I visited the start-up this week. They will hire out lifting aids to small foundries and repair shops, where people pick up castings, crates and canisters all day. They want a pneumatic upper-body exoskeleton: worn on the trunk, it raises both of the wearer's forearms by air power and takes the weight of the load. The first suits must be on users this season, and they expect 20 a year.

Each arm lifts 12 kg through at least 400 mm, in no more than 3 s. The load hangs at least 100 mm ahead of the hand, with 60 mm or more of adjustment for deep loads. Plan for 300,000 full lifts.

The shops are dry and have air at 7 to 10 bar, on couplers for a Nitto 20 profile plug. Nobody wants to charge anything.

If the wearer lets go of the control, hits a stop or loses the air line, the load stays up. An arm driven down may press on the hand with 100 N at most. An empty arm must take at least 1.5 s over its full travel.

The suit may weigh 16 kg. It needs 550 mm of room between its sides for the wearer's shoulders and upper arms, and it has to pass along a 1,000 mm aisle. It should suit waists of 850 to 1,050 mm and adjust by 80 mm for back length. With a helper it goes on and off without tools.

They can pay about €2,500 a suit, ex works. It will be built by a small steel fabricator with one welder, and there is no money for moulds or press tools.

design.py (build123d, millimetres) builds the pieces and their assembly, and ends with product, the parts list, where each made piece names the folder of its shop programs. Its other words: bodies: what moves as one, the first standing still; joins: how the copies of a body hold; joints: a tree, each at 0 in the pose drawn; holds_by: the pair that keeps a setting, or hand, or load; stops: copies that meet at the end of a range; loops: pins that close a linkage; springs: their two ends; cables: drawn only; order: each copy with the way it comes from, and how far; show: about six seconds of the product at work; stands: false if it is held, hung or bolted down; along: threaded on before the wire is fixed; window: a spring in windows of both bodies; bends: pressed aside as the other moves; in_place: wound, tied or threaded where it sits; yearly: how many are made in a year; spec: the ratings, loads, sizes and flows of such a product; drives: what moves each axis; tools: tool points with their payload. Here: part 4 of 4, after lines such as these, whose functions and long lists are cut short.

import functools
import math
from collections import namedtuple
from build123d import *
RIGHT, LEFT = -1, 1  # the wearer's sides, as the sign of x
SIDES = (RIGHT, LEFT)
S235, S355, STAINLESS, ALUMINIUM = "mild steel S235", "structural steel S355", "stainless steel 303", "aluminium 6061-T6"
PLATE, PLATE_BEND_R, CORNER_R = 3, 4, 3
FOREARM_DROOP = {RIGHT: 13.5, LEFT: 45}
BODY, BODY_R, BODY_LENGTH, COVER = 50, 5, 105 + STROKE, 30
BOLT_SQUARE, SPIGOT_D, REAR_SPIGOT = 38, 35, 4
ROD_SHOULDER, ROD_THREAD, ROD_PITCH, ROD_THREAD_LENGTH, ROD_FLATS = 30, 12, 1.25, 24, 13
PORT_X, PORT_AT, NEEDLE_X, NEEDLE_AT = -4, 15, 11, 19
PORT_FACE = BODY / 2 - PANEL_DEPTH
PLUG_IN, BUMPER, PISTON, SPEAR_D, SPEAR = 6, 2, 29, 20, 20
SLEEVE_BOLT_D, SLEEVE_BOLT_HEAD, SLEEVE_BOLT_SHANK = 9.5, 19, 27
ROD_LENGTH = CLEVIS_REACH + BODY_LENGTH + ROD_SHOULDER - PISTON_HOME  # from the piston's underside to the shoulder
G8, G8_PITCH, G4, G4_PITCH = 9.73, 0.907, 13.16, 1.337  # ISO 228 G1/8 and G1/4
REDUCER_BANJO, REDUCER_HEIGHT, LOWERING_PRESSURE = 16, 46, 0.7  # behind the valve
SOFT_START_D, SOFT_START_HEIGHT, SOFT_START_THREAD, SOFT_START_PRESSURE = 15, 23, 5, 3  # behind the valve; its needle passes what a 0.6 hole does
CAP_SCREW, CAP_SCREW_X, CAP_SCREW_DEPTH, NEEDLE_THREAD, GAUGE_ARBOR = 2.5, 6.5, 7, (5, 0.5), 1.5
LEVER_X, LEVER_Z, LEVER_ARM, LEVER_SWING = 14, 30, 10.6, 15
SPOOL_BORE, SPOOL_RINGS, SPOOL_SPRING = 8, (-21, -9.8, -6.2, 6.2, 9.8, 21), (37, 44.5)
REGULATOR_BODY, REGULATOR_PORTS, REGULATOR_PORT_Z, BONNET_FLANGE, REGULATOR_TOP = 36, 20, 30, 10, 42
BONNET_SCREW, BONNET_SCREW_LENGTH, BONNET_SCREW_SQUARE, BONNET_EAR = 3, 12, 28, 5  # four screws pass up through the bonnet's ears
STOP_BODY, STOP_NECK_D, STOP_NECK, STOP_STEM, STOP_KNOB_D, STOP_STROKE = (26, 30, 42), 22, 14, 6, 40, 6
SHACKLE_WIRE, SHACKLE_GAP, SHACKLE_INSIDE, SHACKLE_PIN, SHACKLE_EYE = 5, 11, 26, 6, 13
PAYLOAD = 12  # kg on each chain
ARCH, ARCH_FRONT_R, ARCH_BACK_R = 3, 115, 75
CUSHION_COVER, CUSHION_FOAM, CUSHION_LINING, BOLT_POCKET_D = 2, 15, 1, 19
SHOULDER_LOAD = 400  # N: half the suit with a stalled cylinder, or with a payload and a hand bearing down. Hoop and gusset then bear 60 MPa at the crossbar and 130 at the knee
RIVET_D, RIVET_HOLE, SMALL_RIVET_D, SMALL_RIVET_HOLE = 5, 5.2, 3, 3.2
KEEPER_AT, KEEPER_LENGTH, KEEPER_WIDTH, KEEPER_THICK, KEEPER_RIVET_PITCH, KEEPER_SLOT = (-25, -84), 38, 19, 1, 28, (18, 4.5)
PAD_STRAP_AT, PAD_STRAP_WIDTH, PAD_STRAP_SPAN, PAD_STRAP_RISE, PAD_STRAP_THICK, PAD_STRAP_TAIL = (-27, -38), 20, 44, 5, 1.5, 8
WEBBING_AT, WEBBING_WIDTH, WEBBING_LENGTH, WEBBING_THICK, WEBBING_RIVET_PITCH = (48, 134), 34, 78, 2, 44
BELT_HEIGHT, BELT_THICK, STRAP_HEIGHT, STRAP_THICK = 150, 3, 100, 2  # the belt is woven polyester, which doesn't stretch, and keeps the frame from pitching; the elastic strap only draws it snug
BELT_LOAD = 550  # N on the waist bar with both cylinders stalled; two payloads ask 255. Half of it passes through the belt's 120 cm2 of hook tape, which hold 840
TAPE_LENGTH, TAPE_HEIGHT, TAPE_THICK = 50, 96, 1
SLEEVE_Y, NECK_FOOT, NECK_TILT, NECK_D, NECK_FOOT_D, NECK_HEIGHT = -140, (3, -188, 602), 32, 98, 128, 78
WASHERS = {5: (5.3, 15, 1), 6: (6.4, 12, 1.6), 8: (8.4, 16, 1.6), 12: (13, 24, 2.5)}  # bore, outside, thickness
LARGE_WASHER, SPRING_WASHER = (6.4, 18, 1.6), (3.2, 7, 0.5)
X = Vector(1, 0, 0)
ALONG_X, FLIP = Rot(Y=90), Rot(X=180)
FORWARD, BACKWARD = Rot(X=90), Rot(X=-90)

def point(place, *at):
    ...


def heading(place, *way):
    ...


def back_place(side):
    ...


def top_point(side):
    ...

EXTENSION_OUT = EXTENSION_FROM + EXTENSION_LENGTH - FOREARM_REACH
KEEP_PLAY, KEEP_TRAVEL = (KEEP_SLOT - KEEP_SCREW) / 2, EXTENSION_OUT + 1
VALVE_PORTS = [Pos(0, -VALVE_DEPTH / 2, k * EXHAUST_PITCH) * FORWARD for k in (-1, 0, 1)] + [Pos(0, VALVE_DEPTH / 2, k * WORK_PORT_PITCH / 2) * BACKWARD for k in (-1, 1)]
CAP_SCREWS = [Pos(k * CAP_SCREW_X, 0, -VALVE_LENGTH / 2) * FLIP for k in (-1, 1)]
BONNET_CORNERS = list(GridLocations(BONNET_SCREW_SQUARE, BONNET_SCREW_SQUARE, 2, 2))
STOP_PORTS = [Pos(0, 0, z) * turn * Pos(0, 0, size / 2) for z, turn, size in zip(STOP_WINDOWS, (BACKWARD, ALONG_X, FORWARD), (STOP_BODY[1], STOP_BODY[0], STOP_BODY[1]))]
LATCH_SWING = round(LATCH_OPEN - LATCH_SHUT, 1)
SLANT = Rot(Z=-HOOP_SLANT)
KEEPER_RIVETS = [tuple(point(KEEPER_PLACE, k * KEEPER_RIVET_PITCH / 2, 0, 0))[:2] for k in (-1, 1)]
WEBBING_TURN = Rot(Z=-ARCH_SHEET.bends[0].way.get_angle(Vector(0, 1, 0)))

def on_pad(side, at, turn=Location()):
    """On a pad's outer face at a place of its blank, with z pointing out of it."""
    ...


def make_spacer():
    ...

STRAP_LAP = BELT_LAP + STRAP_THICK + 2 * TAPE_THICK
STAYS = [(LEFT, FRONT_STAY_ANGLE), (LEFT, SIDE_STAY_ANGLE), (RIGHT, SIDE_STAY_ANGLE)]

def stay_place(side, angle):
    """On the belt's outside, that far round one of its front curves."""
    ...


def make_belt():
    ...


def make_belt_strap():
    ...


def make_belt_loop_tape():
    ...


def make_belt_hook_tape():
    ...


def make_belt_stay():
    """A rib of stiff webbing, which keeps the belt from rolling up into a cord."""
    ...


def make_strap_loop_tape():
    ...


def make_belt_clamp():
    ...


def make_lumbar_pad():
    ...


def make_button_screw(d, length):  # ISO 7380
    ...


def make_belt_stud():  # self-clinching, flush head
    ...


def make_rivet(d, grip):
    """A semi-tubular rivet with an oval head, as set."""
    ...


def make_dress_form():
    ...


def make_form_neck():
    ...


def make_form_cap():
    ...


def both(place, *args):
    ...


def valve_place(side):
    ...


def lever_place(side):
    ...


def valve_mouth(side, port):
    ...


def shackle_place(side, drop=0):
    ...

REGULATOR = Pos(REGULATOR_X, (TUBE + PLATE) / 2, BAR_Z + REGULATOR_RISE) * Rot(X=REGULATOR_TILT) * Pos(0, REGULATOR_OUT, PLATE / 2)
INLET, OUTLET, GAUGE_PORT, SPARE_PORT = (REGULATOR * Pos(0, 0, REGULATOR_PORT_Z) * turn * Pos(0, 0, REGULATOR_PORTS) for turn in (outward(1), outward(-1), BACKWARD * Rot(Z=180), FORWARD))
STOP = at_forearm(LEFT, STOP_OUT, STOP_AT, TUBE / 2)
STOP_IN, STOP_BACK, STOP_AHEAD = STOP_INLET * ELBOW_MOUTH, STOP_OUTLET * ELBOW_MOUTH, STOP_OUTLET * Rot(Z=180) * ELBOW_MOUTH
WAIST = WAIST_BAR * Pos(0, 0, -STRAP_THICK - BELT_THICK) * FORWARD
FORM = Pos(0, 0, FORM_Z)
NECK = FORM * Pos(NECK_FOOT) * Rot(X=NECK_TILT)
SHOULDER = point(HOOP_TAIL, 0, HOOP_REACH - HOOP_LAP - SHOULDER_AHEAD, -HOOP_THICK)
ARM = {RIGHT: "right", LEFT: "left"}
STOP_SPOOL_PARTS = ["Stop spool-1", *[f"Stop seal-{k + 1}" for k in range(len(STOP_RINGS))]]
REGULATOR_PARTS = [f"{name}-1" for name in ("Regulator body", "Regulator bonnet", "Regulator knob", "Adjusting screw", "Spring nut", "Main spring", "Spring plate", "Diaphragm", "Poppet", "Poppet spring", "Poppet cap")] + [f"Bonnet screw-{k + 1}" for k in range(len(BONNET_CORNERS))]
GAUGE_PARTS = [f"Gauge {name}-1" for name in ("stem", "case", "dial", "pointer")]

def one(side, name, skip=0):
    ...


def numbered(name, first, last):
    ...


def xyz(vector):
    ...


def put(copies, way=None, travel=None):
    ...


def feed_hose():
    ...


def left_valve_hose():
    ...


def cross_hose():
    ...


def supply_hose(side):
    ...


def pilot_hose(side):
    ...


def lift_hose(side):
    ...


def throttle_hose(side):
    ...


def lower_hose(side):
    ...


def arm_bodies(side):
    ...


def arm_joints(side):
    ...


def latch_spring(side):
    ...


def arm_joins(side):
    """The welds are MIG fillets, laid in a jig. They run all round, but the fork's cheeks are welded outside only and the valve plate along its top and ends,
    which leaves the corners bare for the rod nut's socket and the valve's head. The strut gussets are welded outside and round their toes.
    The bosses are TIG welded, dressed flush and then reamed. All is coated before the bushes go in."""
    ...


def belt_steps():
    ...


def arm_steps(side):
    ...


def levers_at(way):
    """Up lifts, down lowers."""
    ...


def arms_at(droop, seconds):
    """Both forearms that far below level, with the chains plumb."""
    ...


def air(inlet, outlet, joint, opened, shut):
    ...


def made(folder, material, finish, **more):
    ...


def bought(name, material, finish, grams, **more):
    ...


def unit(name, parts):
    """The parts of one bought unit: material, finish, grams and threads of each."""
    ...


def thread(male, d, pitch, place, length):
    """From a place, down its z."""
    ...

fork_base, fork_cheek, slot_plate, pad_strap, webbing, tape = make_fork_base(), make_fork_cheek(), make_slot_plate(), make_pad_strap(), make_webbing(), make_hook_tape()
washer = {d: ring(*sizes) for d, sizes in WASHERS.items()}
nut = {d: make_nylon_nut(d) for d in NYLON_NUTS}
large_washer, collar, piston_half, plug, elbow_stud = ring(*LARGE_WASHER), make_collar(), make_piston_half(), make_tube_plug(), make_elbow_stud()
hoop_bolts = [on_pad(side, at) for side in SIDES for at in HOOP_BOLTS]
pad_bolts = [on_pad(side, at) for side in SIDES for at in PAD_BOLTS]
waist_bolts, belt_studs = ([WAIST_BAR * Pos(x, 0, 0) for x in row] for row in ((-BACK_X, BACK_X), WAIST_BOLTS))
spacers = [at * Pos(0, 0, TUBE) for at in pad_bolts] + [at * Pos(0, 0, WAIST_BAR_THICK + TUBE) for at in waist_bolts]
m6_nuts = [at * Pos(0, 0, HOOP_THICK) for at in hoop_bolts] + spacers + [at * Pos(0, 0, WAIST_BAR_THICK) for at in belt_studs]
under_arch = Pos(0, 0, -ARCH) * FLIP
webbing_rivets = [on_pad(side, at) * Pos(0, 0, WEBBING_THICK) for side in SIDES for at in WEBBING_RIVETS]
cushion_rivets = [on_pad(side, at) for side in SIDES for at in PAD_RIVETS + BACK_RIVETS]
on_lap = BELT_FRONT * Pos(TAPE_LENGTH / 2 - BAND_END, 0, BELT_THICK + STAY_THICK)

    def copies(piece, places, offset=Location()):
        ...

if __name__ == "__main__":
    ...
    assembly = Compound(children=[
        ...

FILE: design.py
        *copies(make_rivet(SMALL_RIVET_D, KEEPER_THICK + ARCH), [on_pad(side, at) for side in SIDES for at in KEEPER_RIVETS], Pos(0, 0, KEEPER_THICK)),  # Slot plate rivet
        *copies(pad_strap, both(on_pad, PAD_STRAP_AT, SLANT)),  # Pad strap
        *copies(webbing, both(on_pad, WEBBING_AT, WEBBING_TURN)),  # Webbing
        *copies(washer[5], webbing_rivets),  # Webbing washer
        *copies(make_rivet(RIVET_D, WASHERS[5][2] + WEBBING_THICK + ARCH), webbing_rivets, Pos(0, 0, WASHERS[5][2])),  # Webbing rivet
        *copies(washer[5], cushion_rivets, under_arch * Pos(0, 0, CUSHION_COVER)),  # Cushion washer
        *copies(make_rivet(RIVET_D, ARCH + CUSHION_COVER + WASHERS[5][2]), cushion_rivets),  # Cushion rivet
        *copies(large_washer, hoop_bolts + pad_bolts, under_arch),  # Pad washer
        *copies(make_button_screw(6, 22), hoop_bolts, under_arch * Pos(0, 0, LARGE_WASHER[2])),  # Hoop bolt
        *copies(make_button_screw(6, 40), pad_bolts, under_arch * Pos(0, 0, LARGE_WASHER[2])),  # Pad bolt
        WAIST * make_belt(),  # Belt-1
        WAIST * make_belt_strap(),  # Belt strap-1
        WAIST * make_belt_loop_tape(),  # Belt loop tape-1
        WAIST * make_strap_loop_tape(),  # Strap loop tape-1
        WAIST * make_belt_hook_tape(),  # Belt hook tape-1
        *copies(make_belt_stay(), [WAIST * stay_place(*at) for at in STAYS]),  # Belt stay
        on_lap * Pos(0, 0, STRAP_LAP - TAPE_THICK) * tape,  # Hook tape-1
        on_lap * Pos(0, 0, STRAP_LAP + STRAP_THICK) * tape,  # Pull tab-1
        WAIST * FORWARD * make_belt_clamp(),  # Belt clamp-1
        WAIST * FORWARD * Pos(0, 0, PLATE) * make_lumbar_pad(),  # Lumbar pad-1
        *copies(make_belt_stud(), belt_studs, Pos(0, 0, -STRAP_THICK - BELT_THICK - PLATE)),  # Belt stud
        *copies(make_button_screw(6, 45), waist_bolts, FLIP),  # Waist bolt
        *copies(make_spacer(), spacers, FLIP),  # Spacer
        *copies(washer[6], m6_nuts),  # Washer M6
        *copies(nut[6], m6_nuts, Pos(0, 0, WASHERS[6][2])),  # Nut M6
        FORM * make_dress_form(),  # Dress form-1
        NECK * make_form_neck(),  # Form neck-1
        NECK * Pos(0, 0, NECK_HEIGHT) * make_form_cap(),  # Form cap-1
    ])

BLACK, GREY = "black paint", "#8e9296 paint"
CAST, NITRILE, NICKEL, BLUE = "#808285 paint", ("rubber NBR", "black rubber"), ("brass", "nickel"), ("pom", "#1478e6 plastic", 0.4)
PAD_CLOTH, FOAM, HANDS = "#3d3734 fabric", "#d8d2c0 foam", ("Right", "Left")
CHAIN = "link chain DIN5685-A 5 x 21 with a forged hook and sprung latch, throat 36, 30 kg, zinc-plated"
ORIGIN = Location()
NEEDLE_SEAT, NEEDLE_STEM = (thread(male, *NEEDLE_THREAD, Pos(0, 0, 25), 9) for male in (False, True))

product = {
    "name": "Pneumatic upper-body exoskeleton",
    "yearly": 20,
    "pieces": {
        "Crossbar": made("crossbar", S355, BLACK),
        "Upright": made("upright", S355, BLACK),
        "Upright gusset": made("upright_gusset", S355, BLACK),
        "Strut": made("strut", S355, BLACK),
        "Strut gusset": made("strut_gusset", S355, BLACK),
        "Back upright": made("back_upright", S355, BLACK),
        "Waist bar": made("waist_bar", ALUMINIUM, BLACK),
        "Spacer": made("spacer", "stainless steel 304", "stainless steel"),
        "Right hoop": made("right_hoop", S355, BLACK),
        "Left hoop": made("left_hoop", S355, BLACK),
        "Hoop gusset": made("hoop_gusset", S355, BLACK),
        "Elbow base": made("elbow_base", S355, BLACK),
        "Elbow cheek": made("elbow_cheek", S355, BLACK),
        "Regulator bracket": made("regulator_bracket", S235, BLACK),
        "Pivot boss": made("pivot_boss", S235, BLACK),
        "Pivot sleeve": made("pivot_sleeve", STAINLESS, "stainless steel"),
        "Forearm": made("forearm", S355, BLACK),
        "Lug": made("lug", S355, BLACK),
        "Grip": made("grip", S355, BLACK),
        "Valve plate": made("valve_plate", S355, BLACK),
        "Stop bracket": made("stop_bracket", S355, BLACK),
        "Extension": made("extension", S355, GREY),
        "Tip": made("tip", S235, GREY),
        "Fork base": made("fork_base", S235, GREY),
        "Fork cheek": made("fork_cheek", S235, GREY),
        "Belt": made("belt", "fabric", "black fabric"),
        "Belt strap": made("belt_strap", "fabric", "#1c1c1e fabric"),
        "Belt loop tape": made("belt_loop_tape", "fabric", "black fabric"),
        "Strap loop tape": made("strap_loop_tape", "fabric", "#08080a fabric"),
        "Belt hook tape": made("belt_hook_tape", "fabric", "black fabric"),
        "Belt stay": made("belt_stay", "fabric", "black fabric"),
        "Hook tape": made("hook_tape", "fabric", "black fabric"),
        "Pull tab": made("hook_tape", "fabric", "#101010 fabric"),
        "Lumbar pad": made("lumbar_pad", "foam", FOAM),
        "Belt clamp": made("belt_clamp", ALUMINIUM, "aluminium"),
        "Bush": bought("flanged plain bush 12 x 14 x 9, flange 20, plastic", "filled pa6 with solid lubricant", "dark grey plastic", 0.77),
        "Elbow bolt": {"bought": "ISO7380 M8x45", "finish": "blackened steel"},
        "Elbow nut": {"bought": "ISO7040 M8", "finish": "blackened steel"},
        "Fork bolt": {"bought": "ISO7380 M8x50", "finish": "zinc steel"},
        "Fork washer": {"bought": "ISO7089 M8"},
        "Fork nut": {"bought": "ISO7040 M8"},
        "Rod washer": {"bought": "ISO7089 M12"},
        "Rod nut": {"bought": "ISO4035 M12x1.25"},
        "Clevis screw": {"bought": "ISO7380 M6x20", "finish": "zinc steel"},
        "Valve screw": {"bought": "ISO7380 M3x25", "finish": "zinc steel"},
        "Valve washer": {"bought": "DIN137 M3"},
        "Valve nut": {"bought": "ISO4032 M3"},
        "Hoop bolt": {"bought": "ISO7380 M6x22", "finish": "zinc steel"},
        "Pad bolt": {"bought": "ISO7380 M6x40", "finish": "zinc steel"},
        "Waist bolt": {"bought": "ISO7380 M6x45", "finish": "zinc steel"},
        "Belt stud": {"bought": "STUD M6x25"},
        "Keep screw": {"bought": "ISO7380 M4x5", "finish": "blackened steel"},
        "Washer M6": {"bought": "ISO7089 M6"},
        "Nut M6": {"bought": "ISO7040 M6"},
        "Pad washer": bought("large or penny washer ISO7093 M6, 18 x 1.6, zinc steel", "mild steel", "zinc steel", 2.79),
        **dict.fromkeys(("Grip plug", "Back plug"), bought("tube end plug or cap, plug for tube 25 x 25 x 1-2.5", "polyethylene", "black plastic", 3.7)),
        "Frame tie": bought("nylon tie wrap 4.8 mm wide, cut flush", "pa66", "black plastic", 1.1, flexible=True),
        "Valve tie": bought("nylon tie wrap 4.8 mm wide, cut flush", "pa66", "black plastic", 1.2, flexible=True),
        **dict.fromkeys(("Bundle tie", "Wide bundle tie"), bought("nylon tie wrap 4.8 mm wide, cut flush", "pa66", "#7d86b8 plastic", 0.7, flexible=True)),
        "Lock pin": bought("wire lock pin 6 x 62, yellow zinc", "mild steel", "brass", 20),
        "Bail": bought("wire lock pin 6 x 62, yellow zinc", "spring steel", "brass", 7, flexible=True),
        **unit("dee shackle 5 mm with screw pin, 100 kg", {
            "Shackle": ("mild steel", "zinc steel", 16, thread(False, SHACKLE_PIN, 1, Pos(-SHACKLE_GAP / 2, 0, 0) * ALONG_X, SHACKLE_WIRE)),
            "Shackle pin": ("mild steel", "#f0c000 paint", 7, thread(True, SHACKLE_PIN, 1, Pos(0, 0, -SHACKLE_GAP / 2), SHACKLE_WIRE + 1))}),
        **unit(CHAIN, {
            "Chain link": ("mild steel", "zinc steel", 10.1),
            "Hook": ("alloy steel 42CrMo4", "zinc steel", 72),
            "Hook latch": ("stainless steel 304", "stainless steel", 7.7),
            "Latch rivet": ("stainless steel 304", "stainless steel", 1.7)}),
        "Latch spring": bought(CHAIN, "stainless spring steel 301", "stainless steel", 0.9, flexible=True),
        **unit("ISO 15552 air cylinder 40 x 250, magnetic piston, cushioned, 754 N at 6 bar, 10 bar", {
            "Barrel": ("aluminium 6063-T6", "#dcdad4 paint", 620, *[thread(False, 6, 1, corner * end, SLEEVE_BOLT_SHANK) for corner in GridLocations(BOLT_SQUARE, BOLT_SQUARE, 2, 2) for end in (FLIP, Pos(0, 0, BODY_LENGTH - 2 * COVER))]),
            "Rear cover": ("aluminium A380", CAST, 150, thread(False, G4, G4_PITCH, Pos(PORT_X, -PORT_FACE, PORT_AT) * FORWARD, 10)),
            "Front cover": ("aluminium A380", CAST, 160, thread(False, G4, G4_PITCH, Pos(-PORT_X, -PORT_FACE, PORT_AT) * FORWARD, 10)),
            "Cover bolt": ("steel", "zinc steel", 11, thread(False, 6, 1, Pos(0, 0, 1) * FLIP, 16), thread(True, 6, 1, Pos(0, 0, SLEEVE_BOLT_HEAD + 1) * FLIP, SLEEVE_BOLT_SHANK - 1)),
            "Barrel seal": (*NITRILE, 0.5),
            "Bumper": ("TPU", "#d9cfa8 plastic", 1),
            "Cushion seal": (*NITRILE, 1),
            "Cushion needle": ("brass", "nickel", 1.5),
            "Needle seal": (*NITRILE, 0.02),
            "Rod bush": ("acetal (POM)", "white plastic", 1.1),
            "Rod seal": (*NITRILE, 1.6),
            "Seal retainer": ("spring steel", "blackened steel", 1.5),
            "Piston rod": ("chromed steel C45", "chrome", 505, thread(True, ROD_THREAD, ROD_PITCH, Pos(0, 0, ROD_LENGTH) * FLIP, ROD_THREAD_LENGTH), thread(True, ROD_THREAD, ROD_PITCH, ORIGIN, SPEAR - 4)),
            "Rear piston half": ("aluminium 6061-T6", "aluminium", 32),
            "Front piston half": ("aluminium 6061-T6", "aluminium", 32),
            "Piston seal": (*NITRILE, 1.6),
            "Wear strip": ("PTFE", "#6b4a2b plastic", 3),
            "Piston magnet": ("bonded ferrite", "black plastic", 9),
            "Piston O ring": (*NITRILE, 0.1),
            "Cushion spear": ("aluminium 6061-T6", "aluminium", 10),
            "Piston nut": ("steel", "zinc steel", 32, thread(False, ROD_THREAD, ROD_PITCH, FLIP, SPEAR - 2))}),
        **unit("ISO 15552 rear clevis MP2 for 40 bore", {"Rear clevis": ("aluminium A380", CAST, 75)}),

        **unit("clevis pin 12 x 60, grooved for two circlips", {"Clevis pin": ("steel C45", "zinc steel", 52)}),
        "Circlip": bought("shaft circlip DIN 471 12 x 1, groove 11.5 x 1.1", "spring steel", "blackened spring steel", 0.5, flexible=True),
        **unit("push-in fitting G1/4, 8 mm tube, 10 bar", {
            "Straight fitting": ("brass", "brass", 17, thread(True, G4, G4_PITCH, ORIGIN, 7)),
            "Fitting collar": BLUE}),
        **unit("push-in fitting G1/4, 8 mm tube, with a fixed 1.2 mm orifice, 10 bar", {
            "Orifice fitting": (*NICKEL, 20, thread(True, G4, G4_PITCH, ORIGIN, 7)),
            "Orifice collar": ("pom", "black plastic", 0.4)}),
        **unit("flow control elbow G1/4, 8 mm tube, throttling both ways, with lock nut, 10 bar", {
            "Throttle stud": (*NICKEL, 24, thread(True, G4, G4_PITCH, ORIGIN, 7), NEEDLE_SEAT),
            "Throttle needle": (*NICKEL, 6, NEEDLE_STEM),
            "Throttle banjo": ("pbt", "black plastic", 6),
            "Throttle collar": BLUE}),
        **unit(f"pressure reducing banjo G1/8, 8 mm tube, relieving, with free return, set to {LOWERING_PRESSURE} bar, 10 bar inlet", {
            "Reducer stud": (*NICKEL, 17, thread(True, G8, G8_PITCH, ORIGIN, 6), NEEDLE_SEAT),
            "Reducer bonnet": ("aluminium", BLACK, 7, NEEDLE_STEM),
            "Reducer banjo": ("pbt", "black plastic", 5),
            "Reducer collar": BLUE}),
        **unit("hand lever valve 5/3, G1/8, closed centre, spring centred, 8 bar", {
            "Valve body": ("aluminium", "aluminium", 45, *[thread(False, G8, G8_PITCH, at, 8) for at in VALVE_PORTS], *[thread(False, CAP_SCREW, 0.45, at, CAP_SCREW_DEPTH) for at in CAP_SCREWS]),
            "Valve head": ("aluminium A380", BLACK, 30),
            "Valve cap": ("aluminium A380", BLACK, 6),
            "Cap screw": ("steel", "blackened steel", 0.5, thread(True, CAP_SCREW, 0.45, ORIGIN, 10)),
            "Spool": ("aluminium", "aluminium", 6),
            "Spool seal": (*NITRILE, 0.02),
            "Spool spring": ("stainless spring steel 301", "stainless steel", 0.3),
            "Valve lever": ("steel", "black plastic", 6),
            "Valve boot": (*NITRILE, 2)}),
        "Silencer": bought("sintered bronze silencer G1/8, flat", "brass", "brass", 5, threads=[thread(True, G8, G8_PITCH, ORIGIN, 6)]),
        **unit("swivel elbow fitting G1/8 for 8 mm air tube, 10 bar", {
            "Elbow stud": (*NICKEL, 8, thread(True, G8, G8_PITCH, ORIGIN, 6)),
            "Elbow fitting": ("pbt", "black plastic", 5.6),
            "Elbow collar": BLUE}),
        **unit(f"soft-start valve G1/8, swivel elbow for 8 mm air tube, with free return, opens fully at {SOFT_START_PRESSURE} bar, 10 bar inlet", {
            "Soft start stud": (*NICKEL, 8, thread(True, G8, G8_PITCH, ORIGIN, 6)),
            "Soft start valve": ("aluminium", BLACK, 10, thread(False, *NEEDLE_THREAD, Pos(0, 0, SOFT_START_HEIGHT), SOFT_START_THREAD)),
            "Soft start needle": (*NICKEL, 1.5, thread(True, *NEEDLE_THREAD, Pos(0, 0, SOFT_START_HEIGHT), SOFT_START_THREAD)),
            "Soft start collar": BLUE}),
        **unit("air regulator G1/4, relieving, 0.5 to 7 bar, 10 bar inlet, panel mounted", {
            "Regulator body": ("aluminium A380", "#c4c4c0 paint", 70, *[thread(False, G4, G4_PITCH, REGULATOR.inverse() * at, 9.5) for at in (INLET, OUTLET)], *[thread(False, G8, G8_PITCH, REGULATOR.inverse() * at, 11) for at in (GAUGE_PORT, SPARE_PORT)], thread(False, 16, 1, Pos(0, 0, REGULATOR_TOP), 4), *[thread(False, BONNET_SCREW, 0.5, corner * Pos(0, 0, BONNET_FLANGE) * FLIP, BONNET_SCREW_LENGTH - 2) for corner in BONNET_CORNERS]),
            "Regulator bonnet": ("acetal (POM)", "black plastic", 22, thread(True, 28, 1, ORIGIN, 12)),
            "Bonnet screw": ("steel", "blackened steel", 0.8, thread(True, BONNET_SCREW, 0.5, ORIGIN, BONNET_SCREW_LENGTH)),
            "Regulator knob": ("acetal (POM)", "black plastic", 8),
            "Adjusting screw": ("steel", "zinc steel", 8, thread(True, 6, 1, Pos(0, 0, -6), 22)),
            "Spring nut": ("steel", "zinc steel", 6, thread(False, 6, 1, Pos(0, 0, -14), 4)),
            "Main spring": ("spring steel", "zinc steel", 7),
            "Spring plate": ("steel", "zinc steel", 5),
            "Diaphragm": (*NITRILE, 1),
            "Poppet": ("brass", "brass", 3),
            "Poppet spring": ("stainless spring steel 301", "stainless steel", 0.3),
            "Poppet cap": ("aluminium A380", "#c4c4c0 paint", 4, thread(True, 16, 1, Pos(0, 0, REGULATOR_TOP), 4))}),
        "Panel nut": bought("regulator panel nut M28 x 1", "acetal (POM)", "black plastic", 2.3, threads=[thread(False, 28, 1, FLIP, 6)]),
        "Port plug": bought("screw plug G1/8 with collar and hexagon socket", *NICKEL, 6, threads=[thread(True, G8, G8_PITCH, ORIGIN, 8)]),
        "Coupler plug": bought("air line coupler plug, Nitto 20 profile, G1/4 male", "steel", "nickel", 22, threads=[thread(True, G4, G4_PITCH, ORIGIN, 7)]),
        **unit("regulator gauge 40 mm, 0 to 10 bar, G1/8 rear stem", {
            "Gauge stem": ("brass", "brass", 23, thread(True, G8, G8_PITCH, ORIGIN, 8)),
            "Gauge case": (S235, BLACK, 47),
            "Gauge dial": ("aluminium", "white paint", 1.5),
            "Gauge pointer": ("aluminium", BLACK, 0.15)}),
        **unit("3/2 emergency stop valve G1/8 for a 22 mm panel hole, latches when struck, pull to reset, 10 bar", {
            "Stop valve": ("aluminium", "aluminium", 85, thread(True, STOP_NECK_D, 1.5, FLIP, STOP_NECK), *[thread(False, G8, G8_PITCH, at, 8) for at in STOP_PORTS]),
            "Stop spool": ("aluminium", "aluminium", 6, thread(True, STOP_STEM, 1, Pos(0, 0, STOP_NECK + STOP_STROKE) * FLIP, 8)),
            "Stop seal": (*NITRILE, 0.02)}),
        "Stop nut": bought("panel nut M22 x 1.5", "aluminium", "aluminium", 3.3, threads=[thread(False, STOP_NECK_D, 1.5, FLIP, 5)]),
        "Stop knob": bought("red mushroom head 40 mm, M6, for a stop valve", "pom", "red plastic", 12, threads=[thread(False, STOP_STEM, 1, FLIP, 8)]),
        **unit("swivel branch tee G1/8 for 8 mm air tube, 10 bar", {
            "Branch stud": (*NICKEL, 8, thread(True, G8, G8_PITCH, ORIGIN, 6)),
            "Branch fitting": ("pbt", "black plastic", 7),
            "Branch collar": BLUE}),
        **unit("push-in tee, 8 mm tube, 10 bar", {"Tee": ("pbt", "black plastic", 9), "Tee collar": BLUE}),
        **unit("pilot-operated check valve with manual release, 8 mm tube, pilot ratio 2 to 1, 10 bar", {
            "Check valve": ("aluminium", BLACK, 36),
            "Release button": ("pom", "red plastic", 1),
            "Check collar": BLUE}),
        **unit("football shoulder pads, youth large, with their caps and laces taken off", {
            **{f"{hand} {name}": values for hand in HANDS for name, values in {
                "arch": ("PP", "#535657 plastic", 192),
                "neck trim": ("rubber EPDM", "black rubber", 28),
                "cap strap": ("fabric", "black fabric", 0.7),
                "cushion cover": ("fabric", PAD_CLOTH, 100),
                "cushion foam": ("foam", FOAM, 118),
                "cushion lining": ("fabric", "black fabric", 48),
                "binding": ("fabric", PAD_CLOTH, 20),
                "neck roll": ("fabric", PAD_CLOTH, 10),
                "neck foam": ("foam", FOAM, 4)}.items()},
            "Slot plate": ("mild steel", BLACK, 4.6),
            "Slot plate rivet": ("zinc steel", "blackened steel", 0.4),
            "Pad strap": ("fabric", "black fabric", 1.3),
            "Webbing": ("fabric", "black fabric", 3.3),
            **dict.fromkeys(("Webbing washer", "Cushion washer"), ("mild steel", "zinc steel", 1.2)),
            **dict.fromkeys(("Webbing rivet", "Cushion rivet"), ("zinc steel", "blackened steel", 1.6))}),
        "Dress form": bought("dress form in a T-shirt", "foam", "#2b2a33 fabric", 2500, prop=True),
        "Form neck": bought("dress form in a T-shirt", "foam", "#d9cfb4 paint", 100, prop=True),
        "Form cap": bought("dress form in a T-shirt", "mahogany", "#6b2620 paint", 90, prop=True),
    },
    "bodies": {"frame": ["Crossbar-1"], **arm_bodies(RIGHT), **arm_bodies(LEFT), "stop knob": ["Stop knob-1", *STOP_SPOOL_PARTS]},
    "joins": [
        *arm_joins(RIGHT),
        *arm_joins(LEFT),
        ["Regulator bracket-1", "Crossbar-1", "weld"],
        *[[tie, "Crossbar-1", "tie"] for tie in numbered("Frame tie", 3, 4)],
        ["Frame tie-5", "Upright-2", "tie"],
        ["Stop bracket-1", "Forearm-2", "weld"],
        ["Elbow fitting-3", "Elbow stud-3", "press"],
        ["Branch fitting-1", "Branch stud-1", "press"],
        ["Regulator knob-1", "Adjusting screw-1", "press"],  # as sold it is splined on, and pushed in to lock
        ["Gauge dial-1", "Gauge case-1", "press"],
        ["Gauge pointer-1", "Gauge case-1", "press"],
        ["Belt loop tape-1", "Belt-1", "sew"],
        ["Strap loop tape-1", "Belt strap-1", "sew"],
        ["Belt hook tape-1", "Belt-1", "sew"],
        *[[copy, "Belt-1", "sew"] for copy in numbered("Belt stay", 1, len(STAYS))],
        ["Hook tape-1", "Belt strap-1", "sew"],
        ["Pull tab-1", "Belt strap-1", "sew"],
        *[[copy, "Belt clamp-1", "press"] for copy in numbered("Belt stud", 1, 3)],
        ["Lumbar pad-1", "Belt clamp-1", "glue"],
    ],
    "joints": [
        *arm_joints(RIGHT),
        *arm_joints(LEFT),
        {"name": "stop", "type": "slide", "on": "left forearm", "moves": "stop knob", "at": xyz(STOP.position), "axis": xyz(heading(STOP, 0, 0, -1)), "range": [0, STOP_STROKE], "holds_by": ["Stop spool-1", "Stop valve-1"]},
    ],
    "stops": [
        *[{"joint": f"{ARM[side]} reach", "at": at, "between": [one(side, a), one(side, b)]} for side in SIDES for at, a, b in ((KEEP_PLAY, "Extension", "Keep screw"), (-EXTENSION_OUT, "Tip", "Forearm"))],
        *[{"joint": f"{ARM[side]} latch", "at": at, "between": [one(side, "Hook latch"), one(side, "Hook")]} for side in SIDES for at in (0, LATCH_SWING)],
    ],
    "loops": [
        *[{"between": [f"{ARM[side]} rod", "frame"], "at": xyz(top_point(side)), "axis": [1, 0, 0]} for side in SIDES],
        *[{"between": [f"{ARM[side]} spool", f"{ARM[side]} lever"], "type": "slot", "at": xyz(point(lever_place(side), 0, 0, -LEVER_ARM)), "axis": xyz(heading(valve_place(side), 0, 1, 0)), "along": [1, 0, 0]} for side in SIDES],
    ],
    "springs": [
        *[{"copy": one(side, "Spool spring"), "from": [f"{ARM[side]} forearm", xyz(point(valve_place(side), 0, 0, SPOOL_SPRING[0]))], "to": [f"{ARM[side]} spool", xyz(point(valve_place(side), 0, 0, SPOOL_SPRING[1]))], "window": True} for side in SIDES],
        *both(latch_spring),
    ],
    "bends": [[one(side, soft), one(side, hard)] for side in SIDES for soft, hard in (("Valve boot", "Valve lever"), ("Bail", "Lock pin"))],
    # At 6 bar the rod side pulls 633 N: 139 N m with the forearm level, where load and weight ask 71 and speeding up 14 more, and 98 N m at the bottom, where they ask 38.
    # Lowering, the piston has only 0.7 bar: 88 N, which is 19 N m at most, or 61 N at the grip, and 83 with the arm's weight. The speed is that with the rated load.
    "drives": [{"joint": f"{ARM[side]} elbow", "by": [one(side, "Barrel"), one(side, "Piston rod")], "rated": 88, "peak": 98, "speed": 35} for side in SIDES],
    "tools": [{"on": one(side, "Tip"), "at": xyz(shackle_place(side).position), "payload_kg": PAYLOAD} for side in SIDES],
    # There are no electrics. One supply: shop air, up to 10 bar, at the coupler plug; the regulator lowers it to 6 bar, which the gauge shows.
    # Feed: regulator - stop valve beside the left grip - branch tee - port 1 of the left lever valve, and on by both supply tees to port 1 of the right one.
    # Lift: port 4 - soft-start valve - check valve - throttle - rod side. Lower: port 2 - reducer, 0.7 bar - orifice - rear port. Ports 3 and 5 and the stop valve's dump - silencers.
    # Pilot: each supply tee - the pilot port of its check valve, a dead end. No way leads from a rod side to the supply but through the lever valve.
    # The red button latches when struck: it cuts the supply off and dumps it, both check valves lose their pilot and shut, and the loads stay up wherever the levers stand. So they do if the air line or a supply tube is lost.
    # The air that is shut in then only holds. The button on each check valve bleeds it through the throttle while it is held in, to set a load down or free a stalled arm; the lever vents the rear chamber.
    # An empty arm or a slack chain needs under 3 bar, so it is fed past the soft-start needle alone: it rises in 2 s, at 56 degrees a second at most. The valve opens once the load hangs on the chain.
    # The throttle meters both ways. It is locked at 2.2 s to lift the rated load; lowering then takes 3.5 s.
    # Throttle and orifice are screwed into the cylinder itself: if a lift tube comes off, the arm sinks no faster than in use, and the red button halts it unless that tube is the throttle's own.
    # The rod side bears 3.9 bar lowering the rated load and 6.7 with a hand bearing down too, of the lever valve's 8. A lever that is let go springs to its closed centre, and the trapped air holds the arm.
    # That air is a spring: an arm that lost its rated load would jump some 20 degrees, so the hooks are latched, and a load is set down before it is unhooked.
    # Pipe threads are sealed with tape.
    "cables": [
        feed_hose(),
        left_valve_hose(),
        cross_hose(),
        *[line(side) for side in SIDES for line in (supply_hose, pilot_hose, lift_hose, throttle_hose, lower_hose)],
    ],
    "order": [
        put("Crossbar-1"),
        put(numbered("Upright", 1, 2) + numbered("Back upright", 1, 2), (0, 0, -1), 20),
        put(numbered("Upright gusset", 1, 2), (0, 1, 0), 20),
        put(numbered("Strut", 1, 2) + numbered("Elbow base", 1, 2), (0, -1, 0), 40),
        put(numbered("Strut gusset", 1, 4), (0, -1, 2), 80),
        put(numbered("Elbow cheek", 1, 4), (0, -1, 0), 20),
        put(["Right hoop-1", "Left hoop-1"], (0, 0, 1), 20),
        *[put(one(side, "Hoop gusset"), (-side, -1, -1), 60) for side in SIDES],
        put("Regulator bracket-1", (0, 1, 0), 20),
        put(numbered("Pivot boss", 3, 4), X, 30),
        put(["Bush-5", "Bush-7"], -X, 12),
        put(["Bush-6", "Bush-8"], X, 12),
        put(numbered("Pivot sleeve", 3, 4), X, 30),
        put(numbered("Back plug", 1, 2), heading(back_place(LEFT), 0, 0, 1), 20),
        *arm_steps(RIGHT),
        *arm_steps(LEFT),
        put(REGULATOR_PARTS, heading(REGULATOR, 0, 0, 1), 50),
        put("Panel nut-1", heading(REGULATOR, 0, 0, -1), 45),
        put("Port plug-1", heading(SPARE_PORT, 0, 0, 1), 12),
        put(GAUGE_PARTS, heading(GAUGE_PORT, 0, 0, 1), 12),
        put("Coupler plug-1", X, 12),
        put(["Straight fitting-1", "Fitting collar-1"], -X, 12),
        {"put": numbered("Valve tie", 1, 6) + numbered("Frame tie", 1, 5) + ["Bundle tie-1", "Wide bundle tie-1"], "in_place": "tied"},
        *belt_steps(),
        put(["Dress form-1", "Form neck-1", "Form cap-1"], (0, 0, -1), 760),  # the suit is lowered over the wearer with its belt open
    ],
    "show": [levers_at(1), arms_at(-12, 1.7), levers_at(-1), arms_at(FOREARM_DROOP[LEFT], 1.8), levers_at(1), arms_at(0, 1.5), levers_at(0)],
    "stands": False,
    "spec": {
        "grams": 14300,
        "loads": [
            {"on": "Tip-1", "newtons": round(9.81 * PAYLOAD), "way": [0, 0, -1], "at": xyz(shackle_place(RIGHT).position)},
            {"on": "Grip-1", "newtons": 200, "way": [0, 0, -1]},  # a hand bearing down
            {"on": "Left hoop-1", "newtons": SHOULDER_LOAD, "way": [0, 0, 1], "at": xyz(SHOULDER)},
            {"on": "Belt clamp-1", "newtons": BELT_LOAD, "way": xyz(heading(WAIST, 0, -1, 0))},
        ],
        "flows": [
            air(STOP_IN, STOP_BACK, "stop", 0, STOP_STROKE),
            air(valve_mouth(RIGHT, "supply"), valve_mouth(RIGHT, "lift"), "right lever", LEVER_SWING, 0),
            air(valve_mouth(RIGHT, "supply"), valve_mouth(RIGHT, "lower"), "right lever", -LEVER_SWING, 0),
        ],
    },
}
